**Background**

Small workshops load machines, pack goods and screw products together by hand, in batches too short for a fenced robot cell. They want a six-axis collaborative robot arm that stands on a bench, works beside people and moves to the next job within a day. A specialist robot maker will sell it through dealers, who install and repair it on site with hand tools.

The maker machines and assembles, and expects 3,000 arms a year. It cannot keep separate tooling for every joint, and each unit is built by one person at a bench.

**Goals**

- Carry 5 kg at up to 850 mm from the base axis, with the load's centre of mass up to 50 mm beyond the tool face.
- Turn every axis at 150°/s or more.
- Return to a taught point within ±0.05 mm.
- Turn base and wrists at least 300° either way, and the elbow at least 140°.
- Sense contact forces at the tool up to 50 N and 10 N m.
- Hold the load when power fails, yet let people push the dead arm off someone who is trapped.

**Constraints**

- Mass: at most 23 kg, with 6 m of supply cable.
- Supply: 48 V DC from an existing control box with an 8 A slow fuse, about 200 W in ordinary work, commands over RS-485.
- Base: four M8 bolts on a 132 mm circle and two 8 mm locating pins.
- Tool face: ISO 9409-1-50-4-M6. Beside it, an eight-pin M8 socket gives grippers 12 or 24 V at 0.5 A.
- No cable may hang along the arm, where it could snag.
- IP54, 0 to 50 °C.
- Safety to ISO 10218-1.

---

**What 5 kg at arm's length asks**

1. *Shoulder.* The payload alone gives 5 × 9.81 × 0.85 = 41.7 N m. With the arm's own weight I estimate 101 N m, still to be tested.
2. *Wrist.* With offsets of about 100 mm, the load hangs √(99.7² + 149.6²) = 180 mm from the first wrist axis: 8.8 N m, or about 10.5 N m with the wrist's own weight.
3. *Precision.* At 850 mm, one arc minute of play is 0.25 mm, five times the allowance.

**Two joint sizes, three of each**

4. One size throughout would save tooling, but motor and gear weigh 1.97 kg in the large size and 0.57 kg in the small. Large wrists would load the stretched shoulder with 1.4 × 9.81 × (0.817 + 0.817 + 0.917) = 35 N m more. Small joints throughout fail at the elbow: 5 kg at 425 mm is 21 N m, and their gear bears 11 on average. So base, shoulder and elbow are large (115 mm across), and the wrists small (75 mm).
5. Every joint has one layout: a T-shaped housing with the output at one end, a lid at the other and a port at the side.

**Links that pass each other**

6. With both links in one plane, the tubes would still overlap about 110 mm out from the elbow at 140° of fold, and would need waists and a fork. I set the upper tube 137.8 mm beside the base axis and step the forearm back 131.2 mm. That leaves 51 mm between the tubes. Lengths of 425, 392.2 and 99.7 mm put the tool axis 917 mm out.

**Drive without play**

7. A planetary gear is tougher, but its backlash misses the precision. I take hollow strain wave units at 101:1 with a crossed roller bearing built in, which carries the link's tilting load.

| | Large | Small |
|---|---|---|
| Gear, average / joint peak | 108 / 150 N m | 11 / 28 N m |
| Holding torque at motor, before losses | 101/101 = 1.0 of 2.4 N m | 10.5/101 = 0.10 of 0.42 N m |
| Motor speed at 180°/s | 3,030 of 3,200 rpm | 3,030 of 3,800 rpm |

8. An 18-bit encoder reads the output itself: one count is 2π × 850/2¹⁸ = 0.02 mm at full reach. A second one reads the motor.

**Holding, but not locking**

9. A spring-applied disc brake needs a magnet that overcomes its whole spring. Instead, a 1.5 W solenoid holds down a 5 mm pin. Without current the pin rises and catches a steel star clamped between bronze washers. The large clutch slips at 2 × 0.17 × 295 N × 16 mm = 1.6 N m, or 163 N m at the joint. Friction may vary from 0.13 to 0.22, which gives 125 to 211 N m: above the load. Forced from the output at an assumed efficiency of 0.8, the gear sees up to 211/0.8 = 264 of the 284 N m it bears; that efficiency must be measured before release. The price is a drop: with three arms the joint can turn 120/101 = 1.2° before it is caught, 18 mm at full reach, plus any slip. Hands may be under the load, so before release the star needs more arms and the pin a stronger spring, as three arms already pass in less time than it takes to rise. Tests must show how many arms it can get between at full speed.

**Wires through the middle**

10. Slip rings add noise and length. The wires run through each joint's central tube (17 mm bore, wrists 10 mm) and simply twist. Thin PTFE-insulated wires bear this: three AWG24 a pole up to the elbow, one AWG22 in the forearm, and down to AWG26 at the tool. They are tied at both ends of each twisting run. The elbow's board fuses the wires beyond it at 3 A.

**Joining links without a flange outside**

11. Axial bolts need a flange that stands out. Large seams have 16 V teeth under a two-part wedge clamp. At 150 N m the teeth push apart with 150/0.043/tan 30° = 6 kN. Two M5 screws at 4.5 kN press with π × 4.5/tan 30° = 24 kN before friction. Wrist seams take eight radial M3 screws. Both kinds close one way only.
12. A cast upper arm would need a very long die. A drawn tube, 85 x 3 mm, sees only 10 MPa in bending at 150 N m; the forearm is 75 x 2.5 mm. Toothed ends, and a plain spigot at the wrist, are shrunk 35 mm deep into the tubes with retaining compound.

**Feeling the tool**

13. Motor current would serve as a force reading, but gear friction of a fifth of 10.5 N m hides 12 N at 180 mm. I put a four-spoke strain gauge body behind the tool flange. In a crash its ring closes a 0.12 mm gap and lands on the housing.

**Making 18,000 joints a year**

- Housings: die-cast A380, 9,000 of each size. Draft is 1° and the wall 2.4 mm at the top of the rim; the bearing and motor seats are bored from one end. Wrist 2 has a longer port.
- Elbow bend: A356, gravity die-cast round a sand core, since no steel core draws out of a curve.
- Foot, tube flares (6061-T6) and clamp halves (7075-T6): forged, then turned.
- Output flanges (7075-T6): turned and milled. Motor shafts (C45): turned and ground.
- Brake stars (42CrMo4, hardened), friction washers and cover plates: blanked.
- Lids (PC-ABS), wear rings (acetal), flat rings (NBR): moulded. Gaskets: die-cut foam.
- Tool housing, sensor body, tool flange: turned from bar, because 3,000 do not earn a die.
- Bought: motors, gears, bearings, seals, encoders, solenoids, wave springs, standoffs, connectors, screws.

**Building and repairing**

1. Bond the stator into its housing and the rotor onto its shaft; fit the bearings.
2. Insert the shaft, bearing plate and gear, then the output flange with its cable tube.
3. From the lid end add pin, clutch, encoder rings, board and cover plate. Test the joint.
4. Join foot, large joints, tubes and bend with clamps, feeding the wires through, and stretch a flat ring over each clamp.
5. Screw on the wrists and the tool unit, with a flat ring over each seam; plug in, close the lids, press in the end cap.
6. For repair, take off the lid: everything down to the brake comes out with screws and one circlip.

**Check against the brief**

- 5 kg at 850 mm: not shown yet. By estimate the shoulder uses 101 of 108 N m and wrist 1 10.5 of 11, too close to call before the arm is weighed; if it proves heavier, it needs lighter parts or larger gears. Long work at these loads exceeds the gears' rated 67 and 7.8 N m and shortens their life, which must be worked out before release. Loads further out must be lighter.
- 150°/s: met, 180.
- ±0.05 mm: to be tested.
- Turning range: met. Base and wrists ±360°, elbow ±150°: beyond about 160° the wrist meets the base, so the elbow's drive must be set to stop short of it; the model still allows ±360°.
- Force sensing: to be tested. The weight of a 5 kg load, 49 N, comes on top of the contact force. The stop gap must be held within 0.02 mm.
- Holding without power: not met yet. Once caught, the load is held by calculation; the weakest large clutch holds 125 N m, the weakest small one 15. But it can drop 18 mm first, and at full speed the pin may not get between the arms. The number of arms, the pin's spring and a solenoid that can pull against it have still to be worked out; the model has three-armed large stars and the weaker pin springs.
- Pushing free: not met, as the clutches alone hold too hard, and to be tested. With gear friction it takes 163/0.8/0.85 = 240 N at full reach against the shoulder, more when the arm must be lifted, and up to 211/0.8/0.49 = 540 N against the elbow. A small clutch at its strongest loads its gear to the limit, 43/0.8 = 54 N m, so it must be shimmed to its torque like the large one; the model has no small shim. Before release, the large brakes must also get a hand release that works without power. The joint then hangs free, so a second helper must first take the arm's weight, up to 101/0.85 = 119 N at full reach. How a hand gets at the pin, which stands under its solenoid and a sealed lid, has still to be worked out; the model has no hand release.
- Mass: met by estimate, to be weighed. The arm has about 20.6 of 23 kg, which leaves 2.4 kg for the 6 m supply cable; that isn't in the model.
- 48 V, 200 W: 4.2 A, inside the fuse; consumption and short peaks of 12 A to be tested. RS-485: met.
- Base and tool faces: met, with four M8 bolt holes and two 8 mm pin seats on 132 mm, and four M6 threads on 50 mm. M8 socket: partly met. The tool gets 24 V at 0.6 A; the tool board must also offer 12 V, which isn't in the model yet.
- No outside cable: met. Twist life is to be tested; AWG24 gets 3,000°/m of the 3,438 it bears, AWG26 3,550 of 3,952.
- IP54, 0 to 50 °C: to be tested.
- ISO 10218-1: not met yet, and to be tested. Two processors watch each joint, but no safety rating is worked out. It must be, along with the stopping distance on a slipping clutch, before anyone works beside the arm.
- Shared tooling, hand-tool repair: met, with one layout in two sizes; for a new motor or gear, the whole joint comes off at its seams. The small cable tube is thin under its encoder screws, which get only 0.05 N m.
- Building by one person, moving within a day: to be tried, as neither time is worked out.

design.py (build123d, millimetres) builds the pieces and their assembly, and ends with product, the parts list, where each made piece names the folder of its shop programs. Its other words: bodies: what moves as one, the first standing still; joins: how the copies of a body hold; joints: a tree, each at 0 in the pose drawn; stops: copies that meet at the end of a range; couples: gears, screws, belts and cables; followers: pushed along until they touch; springs: their two ends; order: each copy with the way it comes from, and how far; show: about six seconds of the product at work; stands: false if it is held, hung or bolted down; mounted: what a wall, door or bench holds; yearly: how many are made in a year; spec: the ratings, loads, sizes and flows of such a product; drives: what moves each axis; tools: tool points with their payload; harnesses: wires and cables with their ends, holds and runs, cut to length; tolerances: datums, sizes and fits that matter, by piece. Part 1 of 3:

FILE: design.py
"""Six-axis collaborative robot arm: 5 kg payload, 850 mm reach.

Three large and three small joint modules of one layout. In a module's own frame z runs along the
joint's axis toward the lid, x along the side port, and the origin is where the two axes meet.
"""
from collections import defaultdict
from functools import cache
from math import cos, pi, radians, sin, tan

from build123d import *


# ---------------------------------------------------------------- axes
SHOULDER_HEIGHT = 162.5
UPPER_ARM = 425
FOREARM = 392.2
SHOULDER_OFFSET = 137.8  # axis 1 to the upper tube
ELBOW_OFFSET = 131.2  # upper tube back to the forearm tube
WRIST_1_OFFSET = 126.7  # forearm tube to axis 5
WRIST_2_OFFSET = 99.7  # axis 4 to axis 6
TOOL_FACE = 99.6  # axis 5 to the tool face
SHOULDER_ANGLE, ELBOW_ANGLE, WRIST_1_ANGLE, WRIST_2_ANGLE = -45.5, 107, 24, -31  # from the upright, stretched arm
RATIO = 101  # a 100 to 1 gear with its circular spline as the output

# ---------------------------------------------------------------- common to all joints
PITCH = {2: 0.4, 3: 0.5, 4: 0.7, 5: 0.8, 6: 1}
CLEAR = {3: 3.4, 4: 4.5, 5: 5.5}
HEAD = {3: 5.5, 4: 7, 5: 8.5}
COUNTERBORE = {3: 6, 4: 7.5, 5: 8.8}
SUNK_HEAD = {3: 6.72, 5: 11.2}  # ISO 10642
DRAFT = 1  # of the die castings' cores
RIM_SLOPE = 24
GASKET_GAP, GASKET_OUT = 0.8, 0.4
GASKET_T, GASKET_ROOM, GASKET_IN, LID_LIP, LID_WASHER_T = 3, 2, 2.2, 1, 0.5  # the sponge rubber is squeezed by a third in a rebate of the lid
LID_WALL, LID_OUT, BEAD_OUT, BEAD_H, POCKET_R, POCKET_EDGE = 2, 0.8, 1.8, 3.5, 3.4, 0.6
PANEL_FROM, PANEL_TO, PANEL_OUT, PANEL_TOP, PANEL_LEAN, PANEL_WALL = 121, 159, 1.1, 34, 0.8, 1.8  # raised panel of the small lid
RIDGE_ANGLE, RIDGE_R, RIDGE_OUT = 180, 3, 0.6  # the ridge beside it, from the bead up to a screw's pocket
WALL, WEB, FLOOR = 2.4, 3.8, 3.5  # of the housings
PORT_RIBS, PORT_RIB_T, POST_RIB_T, PIN_RIB_T = 10, 1.8, 5.4, 8.6
SPOT_DEPTH, POST_SPOT = 0.5, 7  # spot faces under standoffs and brake pin
GUARD_H, GUARD_FROM, GUARD_SPAN = 8, -15, 50  # wall between the wires and the brake star
PLATE_T = 2  # bearing plate
WAVE_H = 1.5  # room of the wave washer under the front bearing
WASHER_T, STAR_T, STAR_NOSE, SHIM_R = 1.5, 2, 0.8, 20  # brake clutch
PIN_D, PIN_L, PIN_PIP_D, PIN_STROKE = 5, 12, 3.5, 2.5  # brake pin
SPRING_D, SPRING_WIRE, SPRING_L = 4.6, 0.3, 5  # under the pin: 0.5 N with the brake off, 0.2 N with it on
SOLENOID_D, SOLENOID_L, SOLENOID_OUT = 12, 16, 0.5  # it stands a little outside the pin, clear of the encoder ring
PLUNGER_REACH = 21.6  # from the cover plate to the plunger's tip, with the brake off
TRACK_UNDER, SLIP = 0.04, 0.007  # the seals' tracks are h11, the cable tubes' seats g6
BOARD_T, READER_T, READER_GAP, TRACK_RIM = 1.6, 1, 0.5, 1.4
READERS = {  # piece, width of a pole, master track to nonius track, side of the case
    "iC-MU": ("Fine encoder reader", 1.28, 3.6, 5), "iC-MU150": ("Encoder reader", 1.5, 3.6, 5), "iC-MU200": ("Coarse encoder reader", 2, 4, 7)}
RING_T, RING_ROOM, OUTPUT_HUB_H, OUTPUT_HUB_T, MOTOR_HUB_H, MOTOR_HUB_T = 2, 0.4, 3, 1.8, 3.4, 3.4  # encoder rings and their hubs
SET_M, OUTPUT_SET_L, MOTOR_SET_L, TUBE_FLAT = 2, 2, 4, 0.2  # their set screws bear on flats; 0.05 N m give 125 N, and 165 MPa in the small tube's wall
SHAFT_FLAT_ANGLE, TUBE_FLAT_ANGLES, SET_TURN = 90, (0, 90), 120  # shaft and tube are so turned that the key comes in over the low side of the rim
TUBE_LIP, TUBE_BEARING_W = 1, 4  # the cable tube's stop in the flange, and the bearing at its other end
CUP_GAP, CUP_WALL, CUP_COLLAR, CUP_COLLAR_H, CUP_LIP, CUP_SLOT = 0.6, 1.2, 1, 1.5, 0.8, 5  # the bearing's cup hangs in the cover plate, clear of the drive board
SINK_T, SINK_W, SINK_FROM, SINK_SCREW_R, SINK_SCREW_L = 3, 60, 34.5, 48.5, 8  # heat plate under the large inverter
PAD_L, PAD_W, PAD_T, PAD_ROOM = 46, 12, 2, 1.6  # its gap pad
POST_L, SPACER_L, STUD_L, STANDOFF_AF = 20, 5, 5, 5  # standoffs
COVER_T, COVER_ARM, TAB_W, TAB_H, TIE_H = 2, 8.2, 4, 10, 6  # cover plate and its tabs for cable ties
TAB_HEAD_W, TAB_HEAD_H = 7, 2  # a head keeps the tie on its tab
COVER_RIM = 4.5
BOND = 0.05  # room for the adhesive in a bonded seat


class Joint:
    """The sizes of one size of joint module, and the heights that follow from them."""

    def __init__(self, **sizes):
        vars(self).update(sizes)
        self.seat = self.gear_face + self.gear_l
        self.stack_z = self.seat + PLATE_T + 1.5 + self.winding
        self.stack_top = self.stack_z + self.stack
        self.web_z = self.stack_top + self.winding + self.winding_gap
        self.lead_z = self.stack_top + self.winding - 1.5
        self.front_bearing = self.seat + PLATE_T - self.bearing_w
        self.hub_z = self.web_z - self.hub_drop
        self.rear_bearing = self.hub_z - 1
        self.preload_z = self.front_bearing - WAVE_H
        self.seal_z = self.preload_z - self.seal_w - 0.5
        self.nose_z = self.gear_face + self.hub_l - self.seal_w
        self.cam_top = self.gear_face + self.spline_w + 3
        self.star_z = self.brake_z + WASHER_T
        self.shim_z = self.star_z + STAR_T + WASHER_T
        self.clip_z = self.shim_z + self.shim + self.wave_h
        self.pin_z = self.star_z - PIN_STROKE
        self.spring_z = self.pin_z - PIN_L - SPRING_L
        self.post_z = self.board_z - POST_L
        self.ring_top = self.board_z - READER_T - READER_GAP
        self.ring_z = self.ring_top - RING_T
        self.shaft_top = self.ring_z - 0.7
        self.motor_set_z = self.ring_z - RING_ROOM - MOTOR_HUB_H / 2
        self.output_set_z = self.ring_top + SET_M / 2 + 0.2
        self.tube_bearing = self.board_z + BOARD_T + CUP_GAP
        self.tube_top = self.tube_bearing + TUBE_BEARING_W - 0.4
        self.cup_r = self.tube_bearing_r + CUP_WALL
        self.cover_hole = self.cup_r + BOND
        self.sink_z = self.board_z - PAD_ROOM - SINK_T
        self.cam_r = self.nose_r + 0.25
        self.solenoid_r = self.pin_r + SOLENOID_OUT
        self.cover_z = self.board_z + BOARD_T + SPACER_L
        self.barrel_r = self.stator_r + 3.5
        self.plate_r = self.stator_r + 2.5
        self.wire_x = self.barrel_r + self.wire_out
        self.post_angles = tuple(self.lid_posts)


LARGE = Joint(
    name="Large", r=57.5, mouth=-61.6, rim=37, top=66, top_slope=6, lid_taper=2, lid_edge=12, blend=(5, 15),
    post_r=50, lid_posts={45: 15, 135: 8, 225: 8, 315: 15}, lid_boss=5.5, lid_screw=12,
    gear=25, gear_face=-60.5, gear_l=34, gear_r=55, race_r=43, spline_r=42.5, spline_w=10, pitch_r=31.75, brim=3, ring_w=19,
    m=4, screws=12, first_screw=15, fix_r=51, fix_l=30, out_r=35.5, out_l=20, out_grip=4, pilot_r=32.5, hub_l=4, flange_z=-68.6,
    stator_r=42.5, gap_r=31.5, stack=23, winding=5.5, winding_gap=1.5, hub_drop=1.5, stack_rim=2.2, rotor_r=25.5, lead_hole=14, lead_angle=-27,
    journal_r=15, bearing_r=21, bearing_w=7, track_r=14, nose_r=12.5, shaft_bore=11, seal_t=3.5, seal_w=4,
    tube_r=10, tube_bore=8.5, tube_bearing_r=13.5, output_code=("iC-MU200", 32), motor_code=("iC-MU150", 64),  # reader and pole pairs
    brake_z=18, brake_r=14, washer_r=18, clip_t=1.5, clip_r=13.3, shim=0.5, waves=3, wave_turns=4, wave_strip=0.4, wave_free=4.2, wave_h=2.2,
    star_r=43.3, star_hub=19, star_arms=3, star_arm=(8.2, 3), star_root=10, star_point=25, pin_r=46, pin_angle=105, pin_head=(14, 1.8), pin_spot=15,
    board_z=35, board_r=53.9, board_hole=12.6, sink_ribs=(255, 285), window_r=11, window_top=36, wire_out=3.5, bundle=5, tab_arm=8,
)
SMALL = Joint(
    name="Small", r=37.5, mouth=-46.3, rim=23.5, top=55, top_slope=0, lid_taper=3, lid_edge=10, blend=(5, 10),
    post_r=30, lid_posts={60: 12, 180: 12, 300: 12}, lid_boss=2, lid_screw=6,
    gear=14, gear_face=-46, gear_l=23.5, gear_r=35, race_r=26, spline_r=25, spline_w=6, pitch_r=17.8, brim=2.5, ring_w=12.5,
    m=3, screws=8, first_screw=0, fix_r=32, fix_l=20, out_r=22, out_l=16, out_grip=6, pilot_r=19, hub_l=2, flange_z=-56,
    stator_r=25, gap_r=17.5, stack=14, winding=4, winding_gap=1.5, hub_drop=0, stack_rim=1.6, rotor_r=13, lead_hole=11, lead_angle=-31,
    journal_r=8.5, bearing_r=13, bearing_w=5, track_r=8.5, nose_r=7.5, shaft_bore=6.5, seal_t=3, seal_w=3,
    tube_r=6, tube_bore=5, tube_bearing_r=9, output_code=("iC-MU", 32), motor_code=("iC-MU200", 32),
    brake_z=10, brake_r=8, washer_r=11, clip_t=1, clip_r=7.6, shim=0, waves=3, wave_turns=3, wave_strip=0.25, wave_free=2.3, wave_h=1.5,
    star_r=25.8, star_hub=12, star_arms=4, star_arm=(5.5, 3), star_root=5, star_point=33, pin_r=28.5, pin_angle=135, pin_head=(10.8, 1.5), pin_spot=11.5,
    board_z=25.5, board_r=33.9, board_hole=8.2, sink_ribs=(), window_r=8, window_top=29, wire_out=2.3, bundle=4, tab_arm=4,
)
SIZES = (LARGE, LARGE, LARGE, SMALL, SMALL, SMALL)

# ---------------------------------------------------------------- clamped seams
SEAM = SHOULDER_OFFSET / 2  # a large housing's middle to the seams at its output and port
BAND_W, BAND_T = 12, 1
BAND_GRIP = 0.6  # the flat rings are moulded so much under the radius that they are stretched over
FOREARM_SEAM, FOREARM_SEAM_R = 66, 48
FLANGE_IN, NECK_IN, BORE_IN, TOOTH_IN = 11.5, 14.5, 17.5, 18  # radii under the skin
WEDGE, FLANGE_TIP = 30, 2.6
TEETH, TOOTH_H, TOOTH_TOP, INDEX_TOP, LAND_GAP = 16, 1.4, 1.6, 3.6, 0.2
INDEX_D, INDEX_L, INDEX_PROUD, INDEX_IN, INDEX_ANGLE = 2, 8, 3.5, 16.25, 2.5 * 360 / TEETH  # a pin between two teeth; out of its notch, it keeps the clamp from going on
INDEX_DEPTH, NOTCH_W, NOTCH_IN, NOTCH_DEPTH = 5, 3, 16.5, 3.9
CLAMP_W, CLAMP_GAP, CLAMP_SCREW_IN, CLAMP_SEAT, CLAMP_SLOT, CLAMP_THREAD = 10.6, 1.2, 6.9, 8.3, 6, 13
FOAM_T, FOAM_W = 1, 4.5  # between a clamp and a shoulder, squeezed to 0.7
CUSHION_T, CUSHION_ROOM, WEAR_T = 1.5, 1, 1  # foam that presses a wear ring onto its housing

# ---------------------------------------------------------------- screwed seams, from the middle of the joint that drives them
COLLAR_END, COLLAR_W, SHOULDER_EDGE = 48.3, 6.5, 0.6
SPIGOT_R, WRIST_SCREW_L, WRIST_HEAD, WRIST_SINK = 33.5, 8, 5.5, 0.1
COLLAR_R, WRIST_SCREW_AT = SMALL.r - BAND_T, COLLAR_END + COLLAR_W / 2
WRIST_SCREW_ANGLES = [side * angle for side in (1, -1) for angle in (15, 67.5, 112.5, 157.5)]  # one pair stands closer, so that the seam closes one way only

# ---------------------------------------------------------------- foot, tubes, bend
FOOT_R, FOOT_RIM, FOOT_CONE = 75.5, 17, 84
FOOT_SEAM = SHOULDER_HEIGHT - SEAM
BOLT_R, BOLT_HOLE, RECESS_R, RECESS_BLEND, RECESS_FLOOR, RECESS_ANGLE = 66, 8.5, 8.3, 0.5, 23, 110  # the recesses take M8 washers of ISO 7092
FOOT_BORE, FOOT_BORE_H, FOOT_LEDGE, DOWEL_D, DOWEL_SLOT, DOWEL_DEPTH = 54, 60, 76, 8, 10, 10
CAP_R, CAP_H, CAP_SEAT = 55, 10, 11  # end cap in the sole
EARTH_R, EARTH_ANGLE, EARTH_THREAD, LUG_T = 45.5, 150, 8.7, 0.8  # earth screw under the ledge
FOOT_TIE_ANGLE, CABLE_TIE_BUNDLE, CABLE_TIE_W, CABLE_TIE_T = 60, 3.4, 3.6, 1.2  # cable tie with a screw eye, beside it
CABLE_TIE_HEAD_L, CABLE_TIE_HEAD_W, CABLE_TIE_HEAD_H, CABLE_TIE_HOLE, CABLE_TIE_EYE_T = 6.4, 8.8, 4.6, 4.4, 1.8
TIE_REACH, TIE_RISE = CABLE_TIE_BUNDLE / 2 + CABLE_TIE_HEAD_H + CABLE_TIE_HOLE, (CABLE_TIE_BUNDLE + CABLE_TIE_T + CABLE_TIE_HEAD_L) / 2
SOCKET_Z, SOCKET_FACE, SOCKET_SPOT, SOCKET_M = 20, 70, 24, 16  # for the arm cable, at the back
BASE_SOCKET_SIZES = dict(thread=SOCKET_M, shank=14, collar=21, nose=12, pins=5)
UPPER_R, UPPER_WALL, FOREARM_WALL = 42.5, 3, 2.5  # drawn tube
# The tubes' ends are shrunk in, with retaining compound, in a jig that sets their length and clocks them. Friction alone holds 200 and 150 N m, the compound ten times that.
FLARE_TAIL, SLEEVE_L, SLEEVE_WALL, SEAT_SKIM, SHRINK = 5, 35, 3.2, 0.2, 0.09
FLARE_RIM, FLARE_FILLET = 8, 10
UPPER_CONE, FOREARM_CONE = 22, 18  # seam to the foot of the cone
UPPER_TUBE_L = UPPER_ARM - 2 * SEAM
FOREARM_SPIGOT = FOREARM - FOREARM_SEAM - WRIST_2_OFFSET  # from the forearm's seam to where the sizes of its screwed seam start
FOREARM_SHOULDER = FOREARM_SPIGOT + COLLAR_END - CUSHION_ROOM
UPPER_FLARE, FOREARM_FLARE = (LARGE.r, UPPER_CONE, UPPER_R, UPPER_WALL), (FOREARM_SEAM_R, FOREARM_CONE, SMALL.r, FOREARM_WALL)
BEND_SEAM = ELBOW_OFFSET - SEAM
BEND_WALL = 4
TIE_BAR_X, TIE_BAR_Z, TIE_BAR_D, HORN_D, HORN_L = 39, -12, 6, 4.5, 14  # a bar cast across the bend, with a horn to tie the wires to

# ---------------------------------------------------------------- tool unit, from axis 5
# The tool face is ISO 9409-1-50-4-M6.
TOOL_R, TOOL_BOLT_R, TOOL_RECESS_R, TOOL_RECESS, TOOL_PIN, TOOL_THREAD = 31.5, 25, 15.75, 6.2, 6, 8
TOOL_NOSE, TOOL_CHAMFER, TOOL_GAP = 93.1, 2.5, 0.5
TOOL_SOCKET_Z, TOOL_FLAT, TOOL_FLAT_W = 65.3, 34.3, 12
TOOL_SOCKET_SIZES = dict(thread=8, shank=3.5, collar=10.5, nose=7.5, pins=8)  # M8 socket of IEC 61076-2-104
TOOL_ROOM_R, TOOL_LEDGE, TOOL_LEDGE_R, TOOL_WEB, TOOL_WEB_T = 31, 71.6, 23, 73.6, 4
TOOL_SINK, TOOL_PIN_SINK, SOCKET_CAP_R, SOCKET_CAP_L, SOCKET_CAP_THREAD, SOCKET_CAP_EDGE = 1, 0.3, 5, 6, 4.5, 2
TOOL_BOARD_R, TOOL_BOARD_SCREW_R, TOOL_BOARD_SCREWS = 30.4, 26.3, (45, 150, 270)
TOOL_TIE_Y, TOOL_TIE_HOLE, TOOL_TIE_SPAN = 7.5, 3, 6  # two holes in the tool board take a cable tie
GAUGE_R, GAUGE_SLOT, CHANNEL_W, CHANNEL_DEPTH = 7.5, (10, 3), 7, 1  # room in the web for the gauge foil and its tail
SENSOR_Z = TOOL_WEB + TOOL_WEB_T
SENSOR_T, SENSOR_HUB, SENSOR_RING, SENSOR_PILOT = 10, 19, 24.7, 2.5
STOP_GAP = 0.12  # overload stop: from the back of the sensor's ring to the web; one step, turned in one setting within 0.02
SPOKE_W, SPOKE_T, SPOKE_ROOT, BLADE_AT, BLADE_T, BLADE_L, SLIT_W, SLIT_TURN = 5.5, 8.5, 9.5, 20, 2, 18, 3, 12.3
HUB_SCREW_R, RING_SCREW_R, RING_GRIP, RING_THREAD = 16, 27.4, 5.8, 8.5
HUB_SCREWS = (45, 135, 225, 315)
RING_SCREWS = [angle + side for angle in HUB_SCREWS for side in (-15, 15)]
SENSOR_PIN, SENSOR_PIN_L, SENSOR_PIN_DEPTH, SENSOR_PIN_PLAY, HUB_PIN, RING_PIN = 3, 6, 3.8, 0.03, (8.5, 45), (28, 90)  # dowels, pressed halfway into hub and ring
TOOL_BACK = SENSOR_Z + SENSOR_T
TOOL_SEAL_Z = TOOL_NOSE - 2.5
TOOL_NETS = ["AI2", "AI3", "TI1", "TI0", "+24V", "TO1", "TO0", "GND"]  # pins 1 to 8 of the tool socket

ON_BASE = (Align.CENTER, Align.CENTER, Align.MIN)
UNDER = (Align.CENTER, Align.CENTER, Align.MAX)
PORT = Plane(origin=(0, 0, 0), x_dir=(0, 0, 1), z_dir=(1, 0, 0))  # a housing's port, looking out


# ================================================================ sketches and features
def section(rows):
    """A half section about z through rows (r, z); a third size chamfers that corner, or rounds it if negative."""
    with BuildSketch(Plane.XZ) as sketch:
        Polygon(*[row[:2] for row in rows], align=None)
        for r, z, size in (row for row in rows if len(row) == 3):
            corner = sketch.vertices().sort_by_distance((r, z))[0]
            chamfer(corner, size) if size > 0 else fillet(corner, -size)
    return sketch.sketch


def turned(rows):
    with BuildPart() as part:
        revolve(section(rows), Axis.Z)
    return part.part


def ring_rows(inner, outer, low, high):
    return [(inner, low), (outer, low), (outer, high), (inner, high)]


def polar(r, angle, z=0):
    return r * cos(radians(angle)), r * sin(radians(angle)), z


def slope(length, angle=DRAFT):
    return length * tan(radians(angle))


def radial(r, angle, z):
    """A place on a cylinder's skin whose z looks outward."""
    return Rot(0, 0, angle) * Pos(r, 0, z) * Rot(0, 90, 0)


def sloped(z, angle):
    """A plane through the axis at z that rises toward the port."""
    return Plane(Pos(0, 0, z) * Rot(0, -angle, 0))


def screw_angles(j):
    """Of the gear's screws, both to the housing and to the output flange."""
    return [j.first_screw + k * 360 / j.screws for k in range(j.screws)]


def wedge_rows(r, z, way):
    """One flange of a clamped seam at z, from its tip to the neck's end; way is the side that it lies on."""
    return [(r - FLANGE_IN, z + way * FLANGE_TIP), (r - NECK_IN, z + way * (FLANGE_TIP + slope(NECK_IN - FLANGE_IN, WEDGE))), (r - NECK_IN, z + way * BAND_W / 2)]


def tooth_half(top, z):
    """Half the width of a tooth at z; the seam is z = 0 and the tooth points down."""
    return top / 2 + (z + TOOTH_H) / tan(radians(WEDGE))


@cache
def seam_teeth(r, depth):
    """The ring of V teeth below a seam; the one on +x is wider."""
    with BuildPart() as teeth:
        for k in range(TEETH):
            low, high = (tooth_half(TOOTH_TOP if k else INDEX_TOP, z) for z in (-depth, LAND_GAP))
            with BuildSketch(Plane(Rot(0, 0, k * 360 / TEETH) * Plane.YZ.offset(r - BORE_IN - 1).location)):
                Polygon((-low, -depth), (low, -depth), (high, LAND_GAP), (-high, LAND_GAP), align=None)
            extrude(amount=BORE_IN - FLANGE_IN + 2)
    return teeth.part


def teeth(r):
    return seam_teeth(r, TOOTH_H) & turned(ring_rows(r - TOOTH_IN, r - FLANGE_IN, -2 * TOOTH_H, 1))


def index_hole(r):
    """The seat of the index pin in a toothed flange."""
    with BuildPart() as hole:
        with Locations(polar(r - INDEX_IN, INDEX_ANGLE)):
            Cylinder(INDEX_D / 2, INDEX_DEPTH, align=ON_BASE)
    return hole.part


def pockets(r):
    """Those of the teeth, and the index pin's notch, which is open to the bore."""
    with BuildPart() as room:
        add(seam_teeth(r, TOOTH_H + LAND_GAP))
        with BuildSketch(Plane(Rot(0, 0, INDEX_ANGLE) * Pos(r - NOTCH_IN - 1, 0, 0))):
            SlotCenterToCenter(2, NOTCH_W)
        extrude(amount=-NOTCH_DEPTH)
    return room.part


def neck_rows(r, z):
    """The pocketed flange of a clamped seam at z, which stands on a shoulder below it."""
    return [(r - BORE_IN, z - BAND_W / 2), *wedge_rows(r, z, -1)[::-1], (r - FLANGE_IN, z - LAND_GAP / 2), (r - BORE_IN, z - LAND_GAP / 2)]


def collar_holes(z):
    """Countersunk holes round the collar of a screwed seam."""
    with BuildPart() as holes:
        with Locations(*[radial(COLLAR_R - WRIST_SINK, a, z) for a in WRIST_SCREW_ANGLES]):
            add(turned([(0, -5), (1.6, -5), (1.6, 1.6 - WRIST_HEAD / 2), (WRIST_HEAD / 2 + 0.2, 0.2), (0, 0.2)]))
    return holes.part


def spigot_holes():
    """M3 threads round the spigot of a screwed seam."""
    with BuildPart() as holes:
        with Locations(*[radial(COLLAR_R, a, -WRIST_SCREW_AT) for a in WRIST_SCREW_ANGLES]):
            Cylinder(1.5, WRIST_SCREW_L + 2.5, align=UNDER)
    return holes.part


# ================================================================ housings
def crotch_blend(j):
    """The soft blend between barrel and port: widest on the diagonal, and fading out toward both sides."""
    least, most = j.blend
    cuts = []
    for angle in range(-80, 81, 10):
        radius = least * cos(radians(angle)) + (most - least * cos(radians(45))) * sin(radians(2 * angle)) ** 2
        w, y, _ = polar(j.r - 0.06, angle)
        inset = radius * (1 - cos(radians(45)))
        a, b, heart = (w, y, -w - radius), (w + radius, y, -w), (w / 2, y, -w / 2)
        cuts.append(Wire([Edge.make_three_point_arc(a, (w + inset, y, -w - inset), b), Edge.make_line(b, heart), Edge.make_line(heart, a)]))
    return Solid.make_loft(cuts)


@cache
def tee(j, shoulder, mouth):
    """A housing's skin: the barrel from its mouth to the sloping rim, and the port out to its shoulder."""
    blend = crotch_blend(j)
    with BuildPart() as skin:
        with Locations(Pos(0, 0, mouth) * Rot(0, 0, 180)):
            Cylinder(j.r, 3 * j.r, align=ON_BASE)
        with Locations(PORT):
            Cylinder(j.r - 0.02, shoulder, align=ON_BASE)
        add(blend)
        add(blend.mirror(Plane.XY))
        for plane in (sloped(j.rim, RIM_SLOPE), PORT.offset(shoulder), -Plane.XY.offset(mouth)):
            split(bisect_by=plane, keep=Keep.BOTTOM)
    return skin.part


@cache
def lid_room(j):
    """The hollow under the lid: round the motor's barrel, between the ribs for gear screws, standoffs, brake pin and heat plate."""
    floor, top, web_top = j.seat + FLOOR, j.rim + slope(j.r, RIM_SLOPE) + 1, j.web_z + WEB
    hub_top, hub_r = j.rear_bearing + j.bearing_w + 1.8, j.bearing_r + 3.5
    ribs = [(a, 2, j.seat + 3 * j.m + 2, j.m + 2.6) for a in screw_angles(j) if a not in j.sink_ribs] + [(a, 2.5, j.sink_z, POST_RIB_T + 0.6) for a in j.sink_ribs]
    ribs += [(a, 2, j.post_z + SPOT_DEPTH, POST_RIB_T) for a in j.post_angles] + [(j.pin_angle, -1.5, j.pin_z + SPOT_DEPTH, PIN_RIB_T)]
    with BuildPart() as room:
        revolve(section([(0, hub_top), (hub_r, hub_top), (hub_r + 0.5, web_top), (j.barrel_r, web_top), (j.barrel_r + slope(web_top - floor), floor, -1.2),
                         (j.r - WALL - slope(top - floor), floor, -1.2), (j.r - WALL, top), (0, top)]), Axis.Z)
        for angle, start, height, thickness in ribs:
            with BuildSketch(Plane(Rot(0, 0, angle) * Pos(j.stator_r + start, 0, height))):
                Rectangle(j.r - j.stator_r + 2, thickness, align=(Align.MIN, Align.CENTER))
            extrude(amount=height - floor + 1, dir=(0, 0, -1), taper=-DRAFT, mode=Mode.SUBTRACT)
        foot, crest = web_top - 1, web_top + GUARD_H
        guard = section([(j.star_r + 0.7, foot), (j.barrel_r - 0.1, foot), (j.barrel_r - 0.3, crest), (j.star_r + 0.9, crest)])
        revolve(guard.rotate(Axis.Z, GUARD_FROM), Axis.Z, GUARD_SPAN, mode=Mode.SUBTRACT)
    return room.part


@cache
def port_room(j, shoulder):
    """The hollow of the port: pockets between radial ribs down to the barrel's wall, and the wires' window through it."""
    bore = j.r - BORE_IN - 0.4 if j is LARGE else SPIGOT_R - 0.8
    rib_top = shoulder - 2.5
    with BuildPart() as room:
        with Locations(PORT):
            add(turned([(0, 1), (bore - slope(shoulder - 1), 1), (bore + slope(BAND_W), shoulder + BAND_W), (0, shoulder + BAND_W)]))
            if j is LARGE:  # a ring of pockets lightens the shoulder round the neck
                inner, outer, deep = j.r - FLANGE_IN + 0.5, j.r - WALL, 50
                add(turned([(inner + slope(deep), shoulder - deep), (outer - slope(deep), shoulder - deep), (outer + slope(BAND_W), shoulder + BAND_W), (inner - slope(BAND_W), shoulder + BAND_W)]))
        barrel = [(0, -2 * j.r), (j.r - 0.2, -2 * j.r), (j.r - 0.2, j.seat), (j.r - 1, j.seat + 5), (j.r - 1, j.r + 5), (0, j.r + 5)]
        add(turned(barrel), rotation=(0, 0, 180), mode=Mode.SUBTRACT)
        with BuildSketch(PORT.offset(rib_top)):
            with PolarLocations(j.window_r + 5, PORT_RIBS - 2, 67.5, 225, endpoint=True):
                Rectangle(j.r, PORT_RIB_T, align=(Align.MIN, Align.CENTER))
        extrude(amount=rib_top, dir=(-1, 0, 0), taper=-DRAFT, mode=Mode.SUBTRACT)
        with BuildSketch(PORT.offset(j.r + 2)):
            with Locations(((j.window_top - j.window_r) / 2, 0)):
                SlotOverall(j.window_top + j.window_r, 2 * j.window_r)
        extrude(amount=8, dir=(-1, 0, 0), taper=2 * DRAFT)
    return room.part


def housing_bore_rows(j):
    """Seats of wear ring, gear, bearing plate, stator and rear bearing, all bored from the mouth."""
    gear, lip, ring_z = j.gear_r + 0.02, j.rear_bearing + j.bearing_w, j.seat - j.brim - j.ring_w
    return [(0, j.mouth), (j.gear_r + 0.5, j.mouth), (j.gear_r + 0.2, j.mouth + 0.3), (j.gear_r + 0.2, ring_z), (gear, ring_z + 1), (gear, j.seat),
            (j.plate_r, j.seat, 0.3), (j.plate_r, j.seat + PLATE_T),
            (j.stator_r + 0.03, j.seat + PLATE_T, 0.5), (j.stator_r + 0.03, j.stack_top), (j.stator_r - j.stack_rim / 2, j.stack_top), (j.stator_r - j.stack_rim / 2, j.hub_z),
            (j.bearing_r + 0.011, j.hub_z, 0.5), (j.bearing_r + 0.011, lip), (j.bearing_r - 1.5, lip), (j.bearing_r - 1.5, lip + 3), (0, lip + 3)]


def winding_room(j, stock=0):
    """Where the bearing's hub hangs below the web, the ring round it stays as cast."""
    inner, outer, low = j.bearing_r + 4, j.stator_r - j.stack_rim / 2 - 0.5, j.hub_z - stock
    return turned([(inner - slope(stock, 20), low), (outer + slope(stock, 2), low), (outer - slope(j.hub_drop, 2), j.web_z), (inner + slope(j.hub_drop, 20), j.web_z)])


def housing_holes(j):
    """Holes along z as (x, y, z of the mouth, diameter, depth): threads for the gear, the standoffs and the heat plate, and the brake pin's guide."""
    return {"gear": [(*polar(j.fix_r, a, j.seat), j.m, j.fix_l - j.brim - j.ring_w + 4 * PITCH[j.m]) for a in screw_angles(j)],
            "post": [(*polar(j.post_r, a, j.post_z), 3, STUD_L + 2.5) for a in j.post_angles],
            "sink": [(*polar(SINK_SCREW_R, a, j.sink_z), 3, SINK_SCREW_L - SINK_T + 2.5) for a in j.sink_ribs],
            "pin": [(*polar(j.pin_r, j.pin_angle, j.pin_z), PIN_D, PIN_L + SPRING_L)]}


def lead_way(j):
    """The floor of a notch through web and barrel: the motor's leads and their plug go straight through it, ahead of the stator."""
    return polar(j.stator_r - 0.5, j.lead_angle, j.stack_top + 0.8)


def joint_housing(j, shoulder, neck):
    with BuildPart() as housing:
        add(tee(j, shoulder, j.mouth))
        add(lid_room(j), mode=Mode.SUBTRACT)
        add(port_room(j, shoulder), mode=Mode.SUBTRACT)
        with Locations(PORT):
            add(turned(neck))
        revolve(section(housing_bore_rows(j)), Axis.Z, mode=Mode.SUBTRACT)
        if j.hub_drop:
            add(winding_room(j), mode=Mode.SUBTRACT)
        for kind, holes in housing_holes(j).items():
            for *mouth, d, depth in holes:
                with Locations(tuple(mouth)):
                    Cylinder(d / 2, depth, align=ON_BASE if kind == "gear" else UNDER, mode=Mode.SUBTRACT)
                    if kind in ("post", "pin"):
                        Cylinder((POST_SPOT if kind == "post" else j.pin_spot) / 2, WEB, align=ON_BASE, mode=Mode.SUBTRACT)
        with Locations(polar(j.pin_r, j.pin_angle, j.spring_z)):  # the spring stands on the rim of the drill's point
            Cone(0, SPRING_D / 2, 0.3 * SPRING_D, align=UNDER, mode=Mode.SUBTRACT)
        with Locations(lead_way(j)):
            Cylinder(j.lead_hole / 2, j.star_z - j.stack_top, align=ON_BASE, mode=Mode.SUBTRACT)
    return housing.part


def make_large_housing():
    shoulder = SEAM - BAND_W / 2
    with BuildPart() as housing:
        add(joint_housing(LARGE, shoulder, neck_rows(LARGE.r, SEAM)))
        with Locations(PORT.offset(SEAM)):
            add(pockets(LARGE.r), mode=Mode.SUBTRACT)
    return housing.part


def collar_rows(offset):
    """The collar of a small housing's port; offset is the distance to the middle of the joint before it."""
    end = offset - COLLAR_END
    return [(SPIGOT_R, end - COLLAR_W), (COLLAR_R, end - COLLAR_W), (COLLAR_R, end), (SPIGOT_R, end, 0.4)]


def make_small_housing(offset=WRIST_2_OFFSET):
    shoulder, edge = offset - COLLAR_END - COLLAR_W, SMALL.r - SHOULDER_EDGE
    with BuildPart() as housing:
        add(joint_housing(SMALL, shoulder, collar_rows(offset)))
        with Locations(PORT.offset(offset + SMALL.flange_z)):  # seat of the flange that drives it
            Cylinder(SPIGOT_R, COLLAR_W, align=ON_BASE, mode=Mode.SUBTRACT)
        with Locations(PORT):
            add(turned([(edge, shoulder), (edge + 1, shoulder - 1), (edge + 1, shoulder)]), mode=Mode.SUBTRACT)
            add(collar_holes(offset - WRIST_SCREW_AT), mode=Mode.SUBTRACT)
    return housing.part


def make_wrist_2_housing():
    return make_small_housing(WRIST_1_OFFSET)


# ================================================================ lids
def lid_plane(j):
    return sloped(j.rim, RIM_SLOPE).offset(GASKET_GAP)


def lid_seat(j, angle):
    """Height of the face under a lid screw's head."""
    return j.cover_z + COVER_T + j.lid_posts[angle] + j.lid_boss


def lid_dome(j, inset):
    """The lid's tapered side, rounded edge and top, so far inside its skin; it runs on below the rim."""
    r, high = j.r + LID_OUT - inset, 2 * j.r
    with BuildPart() as dome:
        Cone(r, r - slope(high, j.lid_taper), high, align=ON_BASE)
        split(bisect_by=sloped(j.top, j.top_slope).offset(-max(inset, 0)), keep=Keep.BOTTOM)
        fillet(dome.faces().sort_by(Axis.Z)[-1].edges(), j.lid_edge - inset)
    return dome.part


def screw_pocket(j, angle, wall):
    """The pocket of a lid screw, open to the side; with wall, the bulge that it makes inside the lid."""
    with BuildPart() as pocket:
        with BuildSketch(Plane(Rot(0, 0, angle) * Pos(j.post_r + 10, 0, lid_seat(j, angle) - (LID_WALL if wall else 0)))):
            SlotCenterToCenter(20, 2 * (POCKET_R + wall))
        extrude(amount=14, taper=-2)
    return pocket.part


def lid_rim(j, inset, height):
    """The body of the bead round the lid's rim, so far inside its skin and so high."""
    r = j.r + BEAD_OUT + 0.3 - inset
    with BuildPart() as rim:
        Cone(r, r - slope(2 * j.r, 0.6), 2 * j.r, align=ON_BASE)
        split(bisect_by=lid_plane(j).offset(height), keep=Keep.BOTTOM)
    return rim.part


def lid_panel(j, inset):
    """The raised panel that gives the solenoid its room, so far inside its skin."""
    r, top = j.r + PANEL_OUT - inset, PANEL_TOP - inset / 2
    crest = r - slope(top, PANEL_LEAN)
    with BuildPart() as panel:
        revolve(section([(j.r - 8, 0), (r, 0), (crest, top), (crest - 3.5, top + 4.5), (j.r - 8, top + 4.5)]), Axis.Z)
        for outward in (PANEL_FROM - 90, PANEL_TO + 90):
            split(bisect_by=Plane((0, 0, 0), z_dir=polar(1, outward, slope(1))).offset(-inset), keep=Keep.BOTTOM)
    return panel.part


def lid_ridge(j, inset):
    """A round ridge up the lid's side, so far inside its skin."""
    high = lid_seat(j, RIDGE_ANGLE) - inset
    lean = Vector(polar(-slope(high, j.lid_taper), RIDGE_ANGLE, high))
    with BuildPart() as ridge:
        with BuildSketch():
            with Locations(polar(j.r + LID_OUT + RIDGE_OUT - RIDGE_R - inset, RIDGE_ANGLE)):
                Circle(RIDGE_R)
        extrude(amount=lean.length, dir=lean)
    return ridge.part


@cache
def lid_outside(j):
    with BuildPart() as bead:
        add(lid_rim(j, 0, BEAD_H))
        fillet(bead.faces().sort_by(Axis.Z)[-1].edges(), 1)
    with BuildPart() as lid:
        add(lid_dome(j, 0))
        for angle in j.post_angles:
            add(screw_pocket(j, angle, 0), mode=Mode.SUBTRACT)
            fillet(lid.edges(Select.NEW).filter_by(lambda edge: edge.center().Z > lid_seat(j, angle) + 0.01), POCKET_EDGE)
        if j is SMALL:
            add([lid_panel(j, 0), lid_ridge(j, 0)])
        add(bead.part)
    return lid.part


@cache
def lid_inside(j):
    with BuildPart() as room:
        add(lid_dome(j, LID_WALL))
        for angle in j.post_angles:
            add(screw_pocket(j, angle, 1.6), mode=Mode.SUBTRACT)
            with Locations(polar(j.post_r, angle, lid_seat(j, angle))):
                Cone(3, 3.2, j.lid_boss, align=UNDER, mode=Mode.SUBTRACT)
                Cone(CLEAR[3] / 2 + 0.1, CLEAR[3] / 2, j.lid_boss, align=UNDER)
        add(lid_rim(j, LID_LIP, GASKET_ROOM - GASKET_GAP))
        if j is SMALL:
            add([lid_panel(j, PANEL_WALL), lid_ridge(j, LID_WALL)])
    return room.part


def make_lid(j):
    with BuildPart() as lid:
        add(lid_outside(j))
        add(lid_inside(j), mode=Mode.SUBTRACT)
        split(bisect_by=lid_plane(j), keep=Keep.TOP)
    return lid.part


def gasket_outline(j):
    with BuildSketch() as outline:
        for r, mode in ((j.r + GASKET_OUT, Mode.ADD), (j.r - GASKET_IN, Mode.SUBTRACT)):
            Ellipse(r / cos(radians(RIM_SLOPE)), r, mode=mode)
    return outline.sketch


def make_lid_gasket(j):
    with BuildPart() as gasket:
        extrude(gasket_outline(j), GASKET_T)
    return gasket.part


# ================================================================ foot, tubes and bend
def foot_rows():
    bore, shoulder = LARGE.r - BORE_IN, FOOT_SEAM - BAND_W / 2
    return [(CAP_R, 0, 1), (FOOT_R, 0, 0.8), (FOOT_R, FOOT_RIM, -6), (LARGE.r, FOOT_CONE, -6), (LARGE.r, shoulder),
            *neck_rows(LARGE.r, FOOT_SEAM)[1:], (bore, FOOT_LEDGE, 0.5), (FOOT_BORE - 3, FOOT_LEDGE), (FOOT_BORE, FOOT_BORE_H), (FOOT_BORE, CAP_SEAT), (CAP_R, CAP_SEAT)]


def recess_outline():
    """A bolt recess on +x: a V with a round root about the bolt."""
    half = RECESS_ANGLE / 2
    apex = BOLT_R - RECESS_R / sin(radians(half))
    x, y, _ = polar(40, half)
    with BuildSketch() as outline:
        Polygon((apex, 0), (apex + x, -y), (apex + x, y), align=None)
        fillet(outline.vertices().sort_by(Axis.X)[0], RECESS_R)
    return outline.sketch


def make_foot():
    with BuildPart() as recess:
        with BuildSketch(Plane.XY.offset(RECESS_FLOOR)):
            add(recess_outline())
        extrude(amount=FOOT_CONE)
        fillet(recess.faces().sort_by(Axis.Z)[0].edges().sort_by(Axis.X)[:-1], RECESS_BLEND)
    with BuildPart() as foot:
        revolve(section(foot_rows()), Axis.Z)
        with PolarLocations(0, 4, 45):
            add(recess.part, mode=Mode.SUBTRACT)
        with PolarLocations(BOLT_R, 4, 45):  # four M8 bolts on a 132 circle
            Cylinder(BOLT_HOLE / 2, RECESS_FLOOR, align=ON_BASE, mode=Mode.SUBTRACT)
        with BuildSketch():  # seats of two locating pins: a hole, and a slot that points at it
            with Locations((BOLT_R, 0)):
                Circle(DOWEL_D / 2)
            with Locations((-BOLT_R, 0)):
                SlotOverall(DOWEL_SLOT, DOWEL_D)
        extrude(amount=DOWEL_DEPTH, mode=Mode.SUBTRACT)
        with Locations(radial(SOCKET_FACE, 90, SOCKET_Z)):
            Cylinder(SOCKET_SPOT / 2, 10, align=ON_BASE, mode=Mode.SUBTRACT)
            Cylinder(SOCKET_M / 2, 20, align=UNDER, mode=Mode.SUBTRACT)
        with Locations(*[polar(EARTH_R, a, FOOT_LEDGE) for a in (EARTH_ANGLE, FOOT_TIE_ANGLE)]):  # the earth's thread and face are masked for anodising
            Cylinder(2, EARTH_THREAD, align=ON_BASE, mode=Mode.SUBTRACT)
        with Locations((0, 0, FOOT_SEAM)):
            add(pockets(LARGE.r), mode=Mode.SUBTRACT)
    return foot.part


def tube_seat(tube_r, wall):
    return tube_r - wall + SEAT_SKIM


def flare_rows(seam_r, cone, tube_r, wall, face=LAND_GAP / 2):
    """A tube's flared end: from its bore over the toothed flange and the cone to the sleeve that stands in the tube."""
    bore, butt, seat = seam_r - TOOTH_IN, cone + FLARE_TAIL, tube_seat(tube_r, wall)
    sleeve, inner, tip = seat + SHRINK / 2, seat - SLEEVE_WALL, butt + SLEEVE_L
    return [(bore, face), (seam_r - FLANGE_IN, face), *wedge_rows(seam_r, 0, 1), (seam_r, BAND_W / 2), (seam_r, FLARE_RIM, -1.5), (tube_r, cone, -FLARE_FILLET),
            (tube_r, butt), (sleeve, butt), (sleeve, tip, 0.8), (inner, tip, 0.8), (inner, cone), (bore, cone - 6)]


def make_flare(seam_r, *sizes):
    with BuildPart() as flare:
        revolve(section(flare_rows(seam_r, *sizes)), Axis.Z)
        add(teeth(seam_r))
        add(index_hole(seam_r), mode=Mode.SUBTRACT)
    return flare.part


def arm_tube_rows(tube_r, wall, low, high):
    """Only the seats at its ends are bored."""
    bore, seat, depth = tube_r - wall, tube_seat(tube_r, wall), SLEEVE_L + 0.5
    return [(seat, low, 0.4), (tube_r, low), (tube_r, high), (seat, high, 0.4), (seat, high - depth), (bore, high - depth - 1), (bore, low + depth + 1), (seat, low + depth)]


def upper_tube_rows():
    return arm_tube_rows(UPPER_R, UPPER_WALL, UPPER_CONE + FLARE_TAIL, UPPER_TUBE_L - UPPER_CONE - FLARE_TAIL)


def make_upper_tube():
    return turned(upper_tube_rows())


def forearm_tube_rows():
    return arm_tube_rows(SMALL.r, FOREARM_WALL, FOREARM_CONE + FLARE_TAIL, FOREARM_SHOULDER)


def make_forearm_tube():
    return turned(forearm_tube_rows())


def forearm_spigot_rows():
    """Its shoulder lies flush with the tube's end, and its wall is thick under the wrist's threads."""
    shoulder, end, seat = FOREARM_SHOULDER, FOREARM_SPIGOT - SMALL.flange_z, tube_seat(SMALL.r, FOREARM_WALL)
    spigot, bore, sleeve, inner, tip = SPIGOT_R - 0.02, COLLAR_R - WRIST_SCREW_L - 0.5, seat + SHRINK / 2, seat - SLEEVE_WALL, shoulder - SLEEVE_L
    return [(inner, tip, 0.8), (sleeve, tip, 0.8), (sleeve, shoulder), (spigot, shoulder), (spigot, end, 0.4), (bore, end, 0.5), (bore, shoulder - 4), (inner, shoulder - 9)]


def make_forearm_spigot():
    with BuildPart() as spigot:
        revolve(section(forearm_spigot_rows()), Axis.Z)
        with Locations(Pos(0, 0, FOREARM_SPIGOT) * Rot(180, 0, 0)):
            add(spigot_holes(), mode=Mode.SUBTRACT)
    return spigot.part


BEND_ENDS = ((Plane((0, 0, -BEND_SEAM), (1, 0, 0), (0, 0, -1)), LARGE.r), (PORT.offset(FOREARM_SEAM), FOREARM_SEAM_R))  # its seams, looking out


@cache
def bend_body(wall):
    """The bend's skin, or so far inside it: round sections that fan out from the elbow's shoulder to the forearm's."""
    x, z = FOREARM_SEAM - BAND_W / 2, BAND_W / 2 - BEND_SEAM
    with BuildPart() as body:
        for angle in range(0, 91, 10):
            c, s, _ = polar(1, angle)
            inner = Vector(x - (x - LARGE.r) * c, 0, z + (-z - FOREARM_SEAM_R) * s)
            outer = Vector(x - (x + LARGE.r) * c, 0, z + (-z + FOREARM_SEAM_R) * s)
            across = inner - outer
            with BuildSketch(Plane((inner + outer) / 2, across, across.cross(Vector(0, 1, 0)))):
                Circle(across.length / 2 - wall)
        loft()
    return body.part


@cache
def bend_room():
    with BuildPart() as room:
        add(bend_body(BEND_WALL))
        for end, _ in BEND_ENDS:
            split(bisect_by=end.offset(-BAND_W / 2 - BEND_WALL), keep=Keep.BOTTOM)
        with Locations((TIE_BAR_X, 0, TIE_BAR_Z)):
            Cylinder(TIE_BAR_D / 2, 2 * LARGE.r, rotation=(90, 0, 0), mode=Mode.SUBTRACT)
            horn = [(0, 0), (HORN_D / 2, 0), (HORN_D / 2, HORN_L - 4), (TIE_BAR_D / 2, HORN_L, -1), (0, HORN_L)]
            add(turned(horn), rotation=(0, 90, 0), mode=Mode.SUBTRACT)
    return room.part


def make_elbow_bend():
    with BuildPart() as bend:
        add(bend_body(0))
        add(bend_room(), mode=Mode.SUBTRACT)
        for end, r in BEND_ENDS:
            with Locations(end):
                Cylinder(r - BORE_IN, BAND_W, align=UNDER, mode=Mode.SUBTRACT)
                add(turned(neck_rows(r, 0)))
                add(pockets(r), mode=Mode.SUBTRACT)
    return bend.part


# ================================================================ seams
def clamp_rows(r):
    inner, root, half = r - NECK_IN + 0.6, r - FLANGE_IN + 0.4, CLAMP_W / 2
    wide, narrow = (FLANGE_TIP + slope(r - FLANGE_IN - at, WEDGE) for at in (inner, root))
    return [(inner, -half), (r - BAND_T, -half, 0.3), (r - BAND_T, half, 0.3), (inner, half), (inner, wide), (root, narrow), (root, -narrow), (inner, -wide)]


def make_clamp_half(r):
    """Both halves are alike: one end takes a screw's head, the other the thread of the second screw."""
    at = r - CLAMP_SCREW_IN
    with BuildPart() as clamp:
        revolve(section(clamp_rows(r)), Axis.Z)
        split(bisect_by=Plane.ZX.offset(CLAMP_GAP / 2), keep=Keep.TOP)
        with Locations(Pos(at, CLAMP_SEAT, 0) * Rot(-90, 0, 0)):
            Cylinder(COUNTERBORE[5] / 2, r, align=ON_BASE, mode=Mode.SUBTRACT)
            Box(CLAMP_SCREW_IN, CLAMP_SLOT, r, align=(Align.MIN, Align.CENTER, Align.MIN), mode=Mode.SUBTRACT)
            Cylinder(CLEAR[5] / 2, CLAMP_SEAT, align=UNDER, mode=Mode.SUBTRACT)
        with Locations(Pos(-at, CLAMP_GAP / 2, 0) * Rot(-90, 0, 0)):
            Cylinder(2.5, CLAMP_THREAD + 1.5, align=ON_BASE, mode=Mode.SUBTRACT)
    return clamp.part


def make_clamp_seal(r, thickness):
    """Its ends meet those of its fellow over the clamp's gaps, and its edge meets the flat ring."""
    with BuildPart() as seal:
        with BuildSketch():
            Circle(r - BAND_T)
            Circle(r - BAND_T - FOAM_W, mode=Mode.SUBTRACT)
            split(bisect_by=Plane.ZX, keep=Keep.TOP)
        extrude(amount=thickness)
    return seal.part


def make_collar_cushion():
    with BuildPart() as cushion:
        with BuildSketch():
            Circle(SMALL.r - 0.3)
            Circle(SPIGOT_R - 0.7, mode=Mode.SUBTRACT)  # it is stretched onto its spigot
        extrude(amount=CUSHION_T)
    return cushion.part


def flat_ring_rows(r):
    half = (COLLAR_W if r == SMALL.r else BAND_W - 0.2) / 2 - 0.05
    return ring_rows(r - BAND_T - BAND_GRIP, r, -half, half)


def make_flat_ring(r):
    return turned(flat_ring_rows(r))  # as moulded; stretched on, it stands half a millimetre proud


def wear_ring_rows(j):
    """It slides on the housing's mouth; its pilot has room to grow by 50 degrees."""
    inner, low = j.r - BAND_T - FOAM_W if j is LARGE else SPIGOT_R + 0.3, j.mouth - WEAR_T
    return [(inner, low), (j.r - 0.2, low), (j.r - 0.2, j.mouth), (j.gear_r - 0.1, j.mouth), (j.gear_r - 0.15, j.mouth + 2), (inner + 0.05, j.mouth + 2)]


def make_wear_ring(j):
    return turned(wear_ring_rows(j))

# ================================================================ made pieces inside a joint
def flange_rows(j, face=LAND_GAP / 2):
    lip, seal, hub = j.flange_z + TUBE_LIP, j.nose_r + j.seal_t, j.gear_face + j.hub_l
    if j is LARGE:
        rim = [(j.r - TOOTH_IN, j.flange_z), (j.r - TOOTH_IN, face - SEAM), (j.r - FLANGE_IN, face - SEAM), *wedge_rows(j.r, -SEAM, 1)[:2], (j.r - NECK_IN, j.gear_face, 0.4)]
    else:
        rim = [(SPIGOT_R - 0.02, j.flange_z, 0.4), (SPIGOT_R - 0.02, j.gear_face, 0.4)]
    return [(j.tube_bore, j.flange_z, -0.8), *rim, (j.pilot_r - 0.02, j.gear_face), (j.pilot_r - 0.02, j.gear_face + 1, 0.3), (seal + 1.6, j.gear_face + 1), (seal + 1.6, hub),
            (seal, hub, 0.4), (seal, j.nose_z), (j.nose_r + 1, j.nose_z), (j.nose_r + 1, j.nose_z - 0.8), (j.tube_r, j.nose_z - 0.8, 0.3), (j.tube_r, lip), (j.tube_bore, lip)]


def make_output_flange(j):
    with BuildPart() as flange:
        revolve(section(flange_rows(j)), Axis.Z)
        if j is LARGE:
            with Locations((0, 0, -SEAM)):
                add(teeth(j.r))
                add(index_hole(j.r), mode=Mode.SUBTRACT)
        else:
            add(spigot_holes(), mode=Mode.SUBTRACT)
        with Locations(*[polar(j.out_r, a, j.gear_face - j.out_grip) for a in screw_angles(j)]):
            Cylinder(COUNTERBORE[j.m] / 2, 10, align=UNDER, mode=Mode.SUBTRACT)
            Cylinder(CLEAR[j.m] / 2, 10, align=ON_BASE, mode=Mode.SUBTRACT)
    return flange.part


def shaft_rows(j):
    """From the gear end, each with a lead-in and wider than the one before: seal track, cam seat, seal track, journal, rotor seat. Then journal, and brake seat with its groove."""
    nose, cam, track, journal = j.nose_r - TRACK_UNDER, j.cam_r + 0.02, j.track_r - TRACK_UNDER, j.journal_r + 0.005
    abut, drum, brake, rotor_z, cam_z = j.journal_r + 1.2, j.rotor_r - 0.02, j.brake_r - 0.02, j.stack_z - 2, j.nose_z + j.seal_w
    return [(j.shaft_bore, j.nose_z), (nose - 0.4, j.nose_z), (nose, j.nose_z + 1.2), (nose, cam_z), (cam, cam_z + 0.8), (cam, j.cam_top),
            ((cam + track) / 2, j.cam_top), (track, j.cam_top + 1.8), (track, j.preload_z), (journal, j.preload_z + 1), (journal, j.seat + PLATE_T),
            (abut, j.seat + PLATE_T), (abut, rotor_z - 2), (j.rotor_r + 1.5, rotor_z - 2, 0.3), (j.rotor_r + 1.5, rotor_z), (drum, rotor_z),
            (drum, j.stack_top + 2, 0.5), (abut, j.stack_top + 2), (abut, j.rear_bearing), (journal, j.rear_bearing), (journal, j.brake_z - 0.8), (journal - 0.1, j.brake_z), (brake, j.brake_z),
            (brake, j.clip_z - 0.1), (j.clip_r, j.clip_z - 0.1), (j.clip_r, j.clip_z + j.clip_t), (brake, j.clip_z + j.clip_t), (brake, j.shaft_top, 0.5), (j.shaft_bore, j.shaft_top)]


def across_flats(j):
    return 2 * j.clip_r + 0.1


def make_motor_shaft(j):
    with BuildPart() as shaft:
        revolve(section(shaft_rows(j)), Axis.Z)
        with BuildSketch(Plane.XY.offset(j.brake_z)):  # two flats drive the friction washers and the encoder ring
            with PolarLocations(across_flats(j) / 2, 2, SHAFT_FLAT_ANGLE):
                Rectangle(2, 2 * j.brake_r, align=(Align.MIN, Align.CENTER))
        extrude(amount=j.shaft_top - j.brake_z, mode=Mode.SUBTRACT)
    return shaft.part


def bearing_plate_rows(j):
    low, top, seal = j.seal_z - 1.2, j.seat + PLATE_T, j.track_r + j.seal_t
    return [(j.track_r + 1, low), (j.bearing_r + 2.5, low, 0.8), (j.bearing_r + 2.5, j.seat), (j.plate_r + 0.02, j.seat), (j.plate_r + 0.02, top, 0.4),
            (j.bearing_r + 0.011, top, 0.4), (j.bearing_r + 0.011, j.preload_z), (seal, j.preload_z, 0.3), (seal, j.seal_z), (j.track_r + 1, j.seal_z)]


def make_bearing_plate(j):
    return turned(bearing_plate_rows(j))


def cable_tube_rows(j):
    """Pressed into the flange up to its lip, in a guide that keeps its far end true within 0.05. Encoder ring and bearing slip onto the g6 seat there; that mouth is rounded for the wires."""
    body, seat, front = j.tube_r + 0.02, j.tube_r - SLIP, j.flange_z + TUBE_LIP
    return [(j.tube_bore, front), (body, front, 0.4), (body, j.ring_z - 2), (seat, j.ring_z - 1), (seat, j.tube_top, 0.3), (j.tube_bore, j.tube_top, -0.6)]


def make_cable_tube(j):
    with BuildPart() as tube:
        revolve(section(cable_tube_rows(j)), Axis.Z)
        with BuildSketch(Plane.XY.offset(j.ring_top)):  # flats for the encoder ring's set screws
            with Locations(*[Rot(0, 0, a) * Pos(j.tube_r - TUBE_FLAT, 0) for a in TUBE_FLAT_ANGLES]):
                Rectangle(1, j.tube_r, align=(Align.MIN, Align.CENTER))
        extrude(amount=j.tube_top - j.ring_top, mode=Mode.SUBTRACT)
    return tube.part


def bearing_cup_rows(j):
    """It lifts off with the cover plate, whose hole it lines with a rounded lip."""
    low, seat, floor, lip = j.tube_bearing, j.tube_bearing_r + 0.011, j.tube_bearing + TUBE_BEARING_W, j.tube_bearing_r - CUP_LIP
    collar, under, top = j.cup_r + CUP_COLLAR, j.cover_z - CUP_COLLAR_H, j.cover_z + COVER_T + 1
    return [(seat, low, 0.3), (j.cup_r, low), (j.cup_r, under), (collar, under), (collar, j.cover_z), (j.cup_r, j.cover_z), (j.cup_r, top, 0.4), (lip, top, -1), (lip, floor), (seat, floor)]


def make_bearing_cup(j):
    with BuildPart() as cup:
        revolve(section(bearing_cup_rows(j)), Axis.Z)
        with Locations((0, 0, j.cover_z - CUP_GAP)):  # for the cover plate's tab
            Box(2 * j.cup_r, CUP_SLOT, TAB_H, align=(Align.MAX, Align.CENTER, Align.MIN), mode=Mode.SUBTRACT)
    return cup.part


def make_friction_washer(j):
    with BuildPart() as washer:
        Cylinder(j.washer_r, WASHER_T, align=ON_BASE)
        with BuildSketch():
            Circle(j.brake_r + 0.05)
            Rectangle(2 * j.washer_r, across_flats(j) + 0.1, mode=Mode.INTERSECT)
        extrude(amount=WASHER_T, mode=Mode.SUBTRACT)
    return washer.part


def star_outline(j):
    """The arms taper, so that their whole length springs when the pin stops the star from full speed, and a flat facet of the point meets the pin's head.
    The large star has 0.39 J: 1.15 kN, at most 1220 MPa against a yield of 1450, and 2.0 GPa on the facet."""
    root, tip = (width / 2 for width in j.star_arm)
    apex = j.star_r + STAR_NOSE * (1 / sin(radians(j.star_point)) - 1)
    neck = apex - tip / tan(radians(j.star_point))
    with BuildSketch() as star:
        Circle(j.star_hub)
        with PolarLocations(0, j.star_arms):
            Polygon((j.star_hub - 1, -root), (neck, -tip), (apex, 0), (neck, tip), (j.star_hub - 1, root), align=None)
        for corners, radius in ((0, j.star_root), (-1, STAR_NOSE)):
            fillet(star.vertices().group_by(lambda v: round(Vector(v).length, 1))[corners], radius)
        Circle(j.brake_r + 0.1, mode=Mode.SUBTRACT)
    return star.sketch


def make_brake_star(j):
    with BuildPart() as star:
        extrude(star_outline(j), STAR_T)
    return star.part


def brake_pin_rows(j):
    """On the large one, a pip on the head reaches up to the plunger."""
    (d, t), stem, top = j.pin_head, PIN_D / 2 - 0.035, j.cover_z - PLUNGER_REACH - j.pin_z
    crown = [(PIN_PIP_D / 2, t), (PIN_PIP_D / 2, top), (0, top)] if j is LARGE else [(0, t)]
    return [(0, -PIN_L), (stem, -PIN_L, 0.3), (stem, 0), (d / 2, 0, 0.3), (d / 2, t), *crown]


def make_brake_pin(j):
    return turned(brake_pin_rows(j))


def make_brake_pin_spring():
    return turned(ring_rows(SPRING_D / 2 - SPRING_WIRE, SPRING_D / 2, 0, SPRING_L))


def tab_faces(j):
    """x of the faces of the cover plate's two upright tabs, to which the wires from the cable tube and from the port are tied."""
    return -j.bundle / 2, j.wire_x - j.bundle / 2


def cover_outline(j, tab=0):
    """The cover plate's flat part; with tab, so much more for each tab beyond the start of its bend."""
    middle, edge = (x - 2 * COVER_T + tab for x in tab_faces(j))
    spots = [(j.post_r, a) for a in j.post_angles] + [(j.solenoid_r, j.pin_angle)]
    with BuildSketch() as plate:
        Circle(j.cover_hole + COVER_RIM)
        for r, angle in spots:
            with Locations(polar(r / 2, angle)):
                SlotCenterToCenter(r, COVER_ARM, rotation=angle)
        Circle(j.board_r - 0.2, mode=Mode.INTERSECT)
        Rectangle(edge, TAB_W, align=(Align.MIN, Align.CENTER))
        Rectangle(edge - tab - 2 * COVER_T, j.tab_arm, align=(Align.MIN, Align.CENTER))
        Circle(j.cover_hole, mode=Mode.SUBTRACT)
        with Locations((middle, 0)):
            Rectangle(middle + j.cover_hole + 1, TAB_W, align=(Align.MAX, Align.CENTER))
        if tab:
            with Locations((middle, 0), (edge, 0)):
                Rectangle(TAB_HEAD_H, TAB_HEAD_W, align=(Align.MAX, Align.CENTER))
        with Locations(*[polar(r, angle) for r, angle in spots]):
            Circle(CLEAR[3] / 2, mode=Mode.SUBTRACT)
    return plate.sketch


def make_cover_plate(j):
    with BuildPart() as plate:
        extrude(cover_outline(j), COVER_T)
        for x in tab_faces(j):
            with BuildSketch(Plane.XZ):
                with Locations((x - 2 * COVER_T, 2 * COVER_T)):
                    Circle(2 * COVER_T)
                    Circle(COVER_T, mode=Mode.SUBTRACT)
                    Rectangle(TAB_H, TAB_H, align=(Align.MIN, Align.MAX), mode=Mode.INTERSECT)
                with Locations((x, TAB_H)):
                    Rectangle(COVER_T, TAB_H - 2 * COVER_T, align=Align.MAX)
            extrude(amount=TAB_W / 2, both=True)
            with Locations((x, 0, TAB_H)):
                Box(COVER_T, TAB_HEAD_W, TAB_HEAD_H, align=(Align.MAX, Align.CENTER, Align.MAX))
    return plate.part
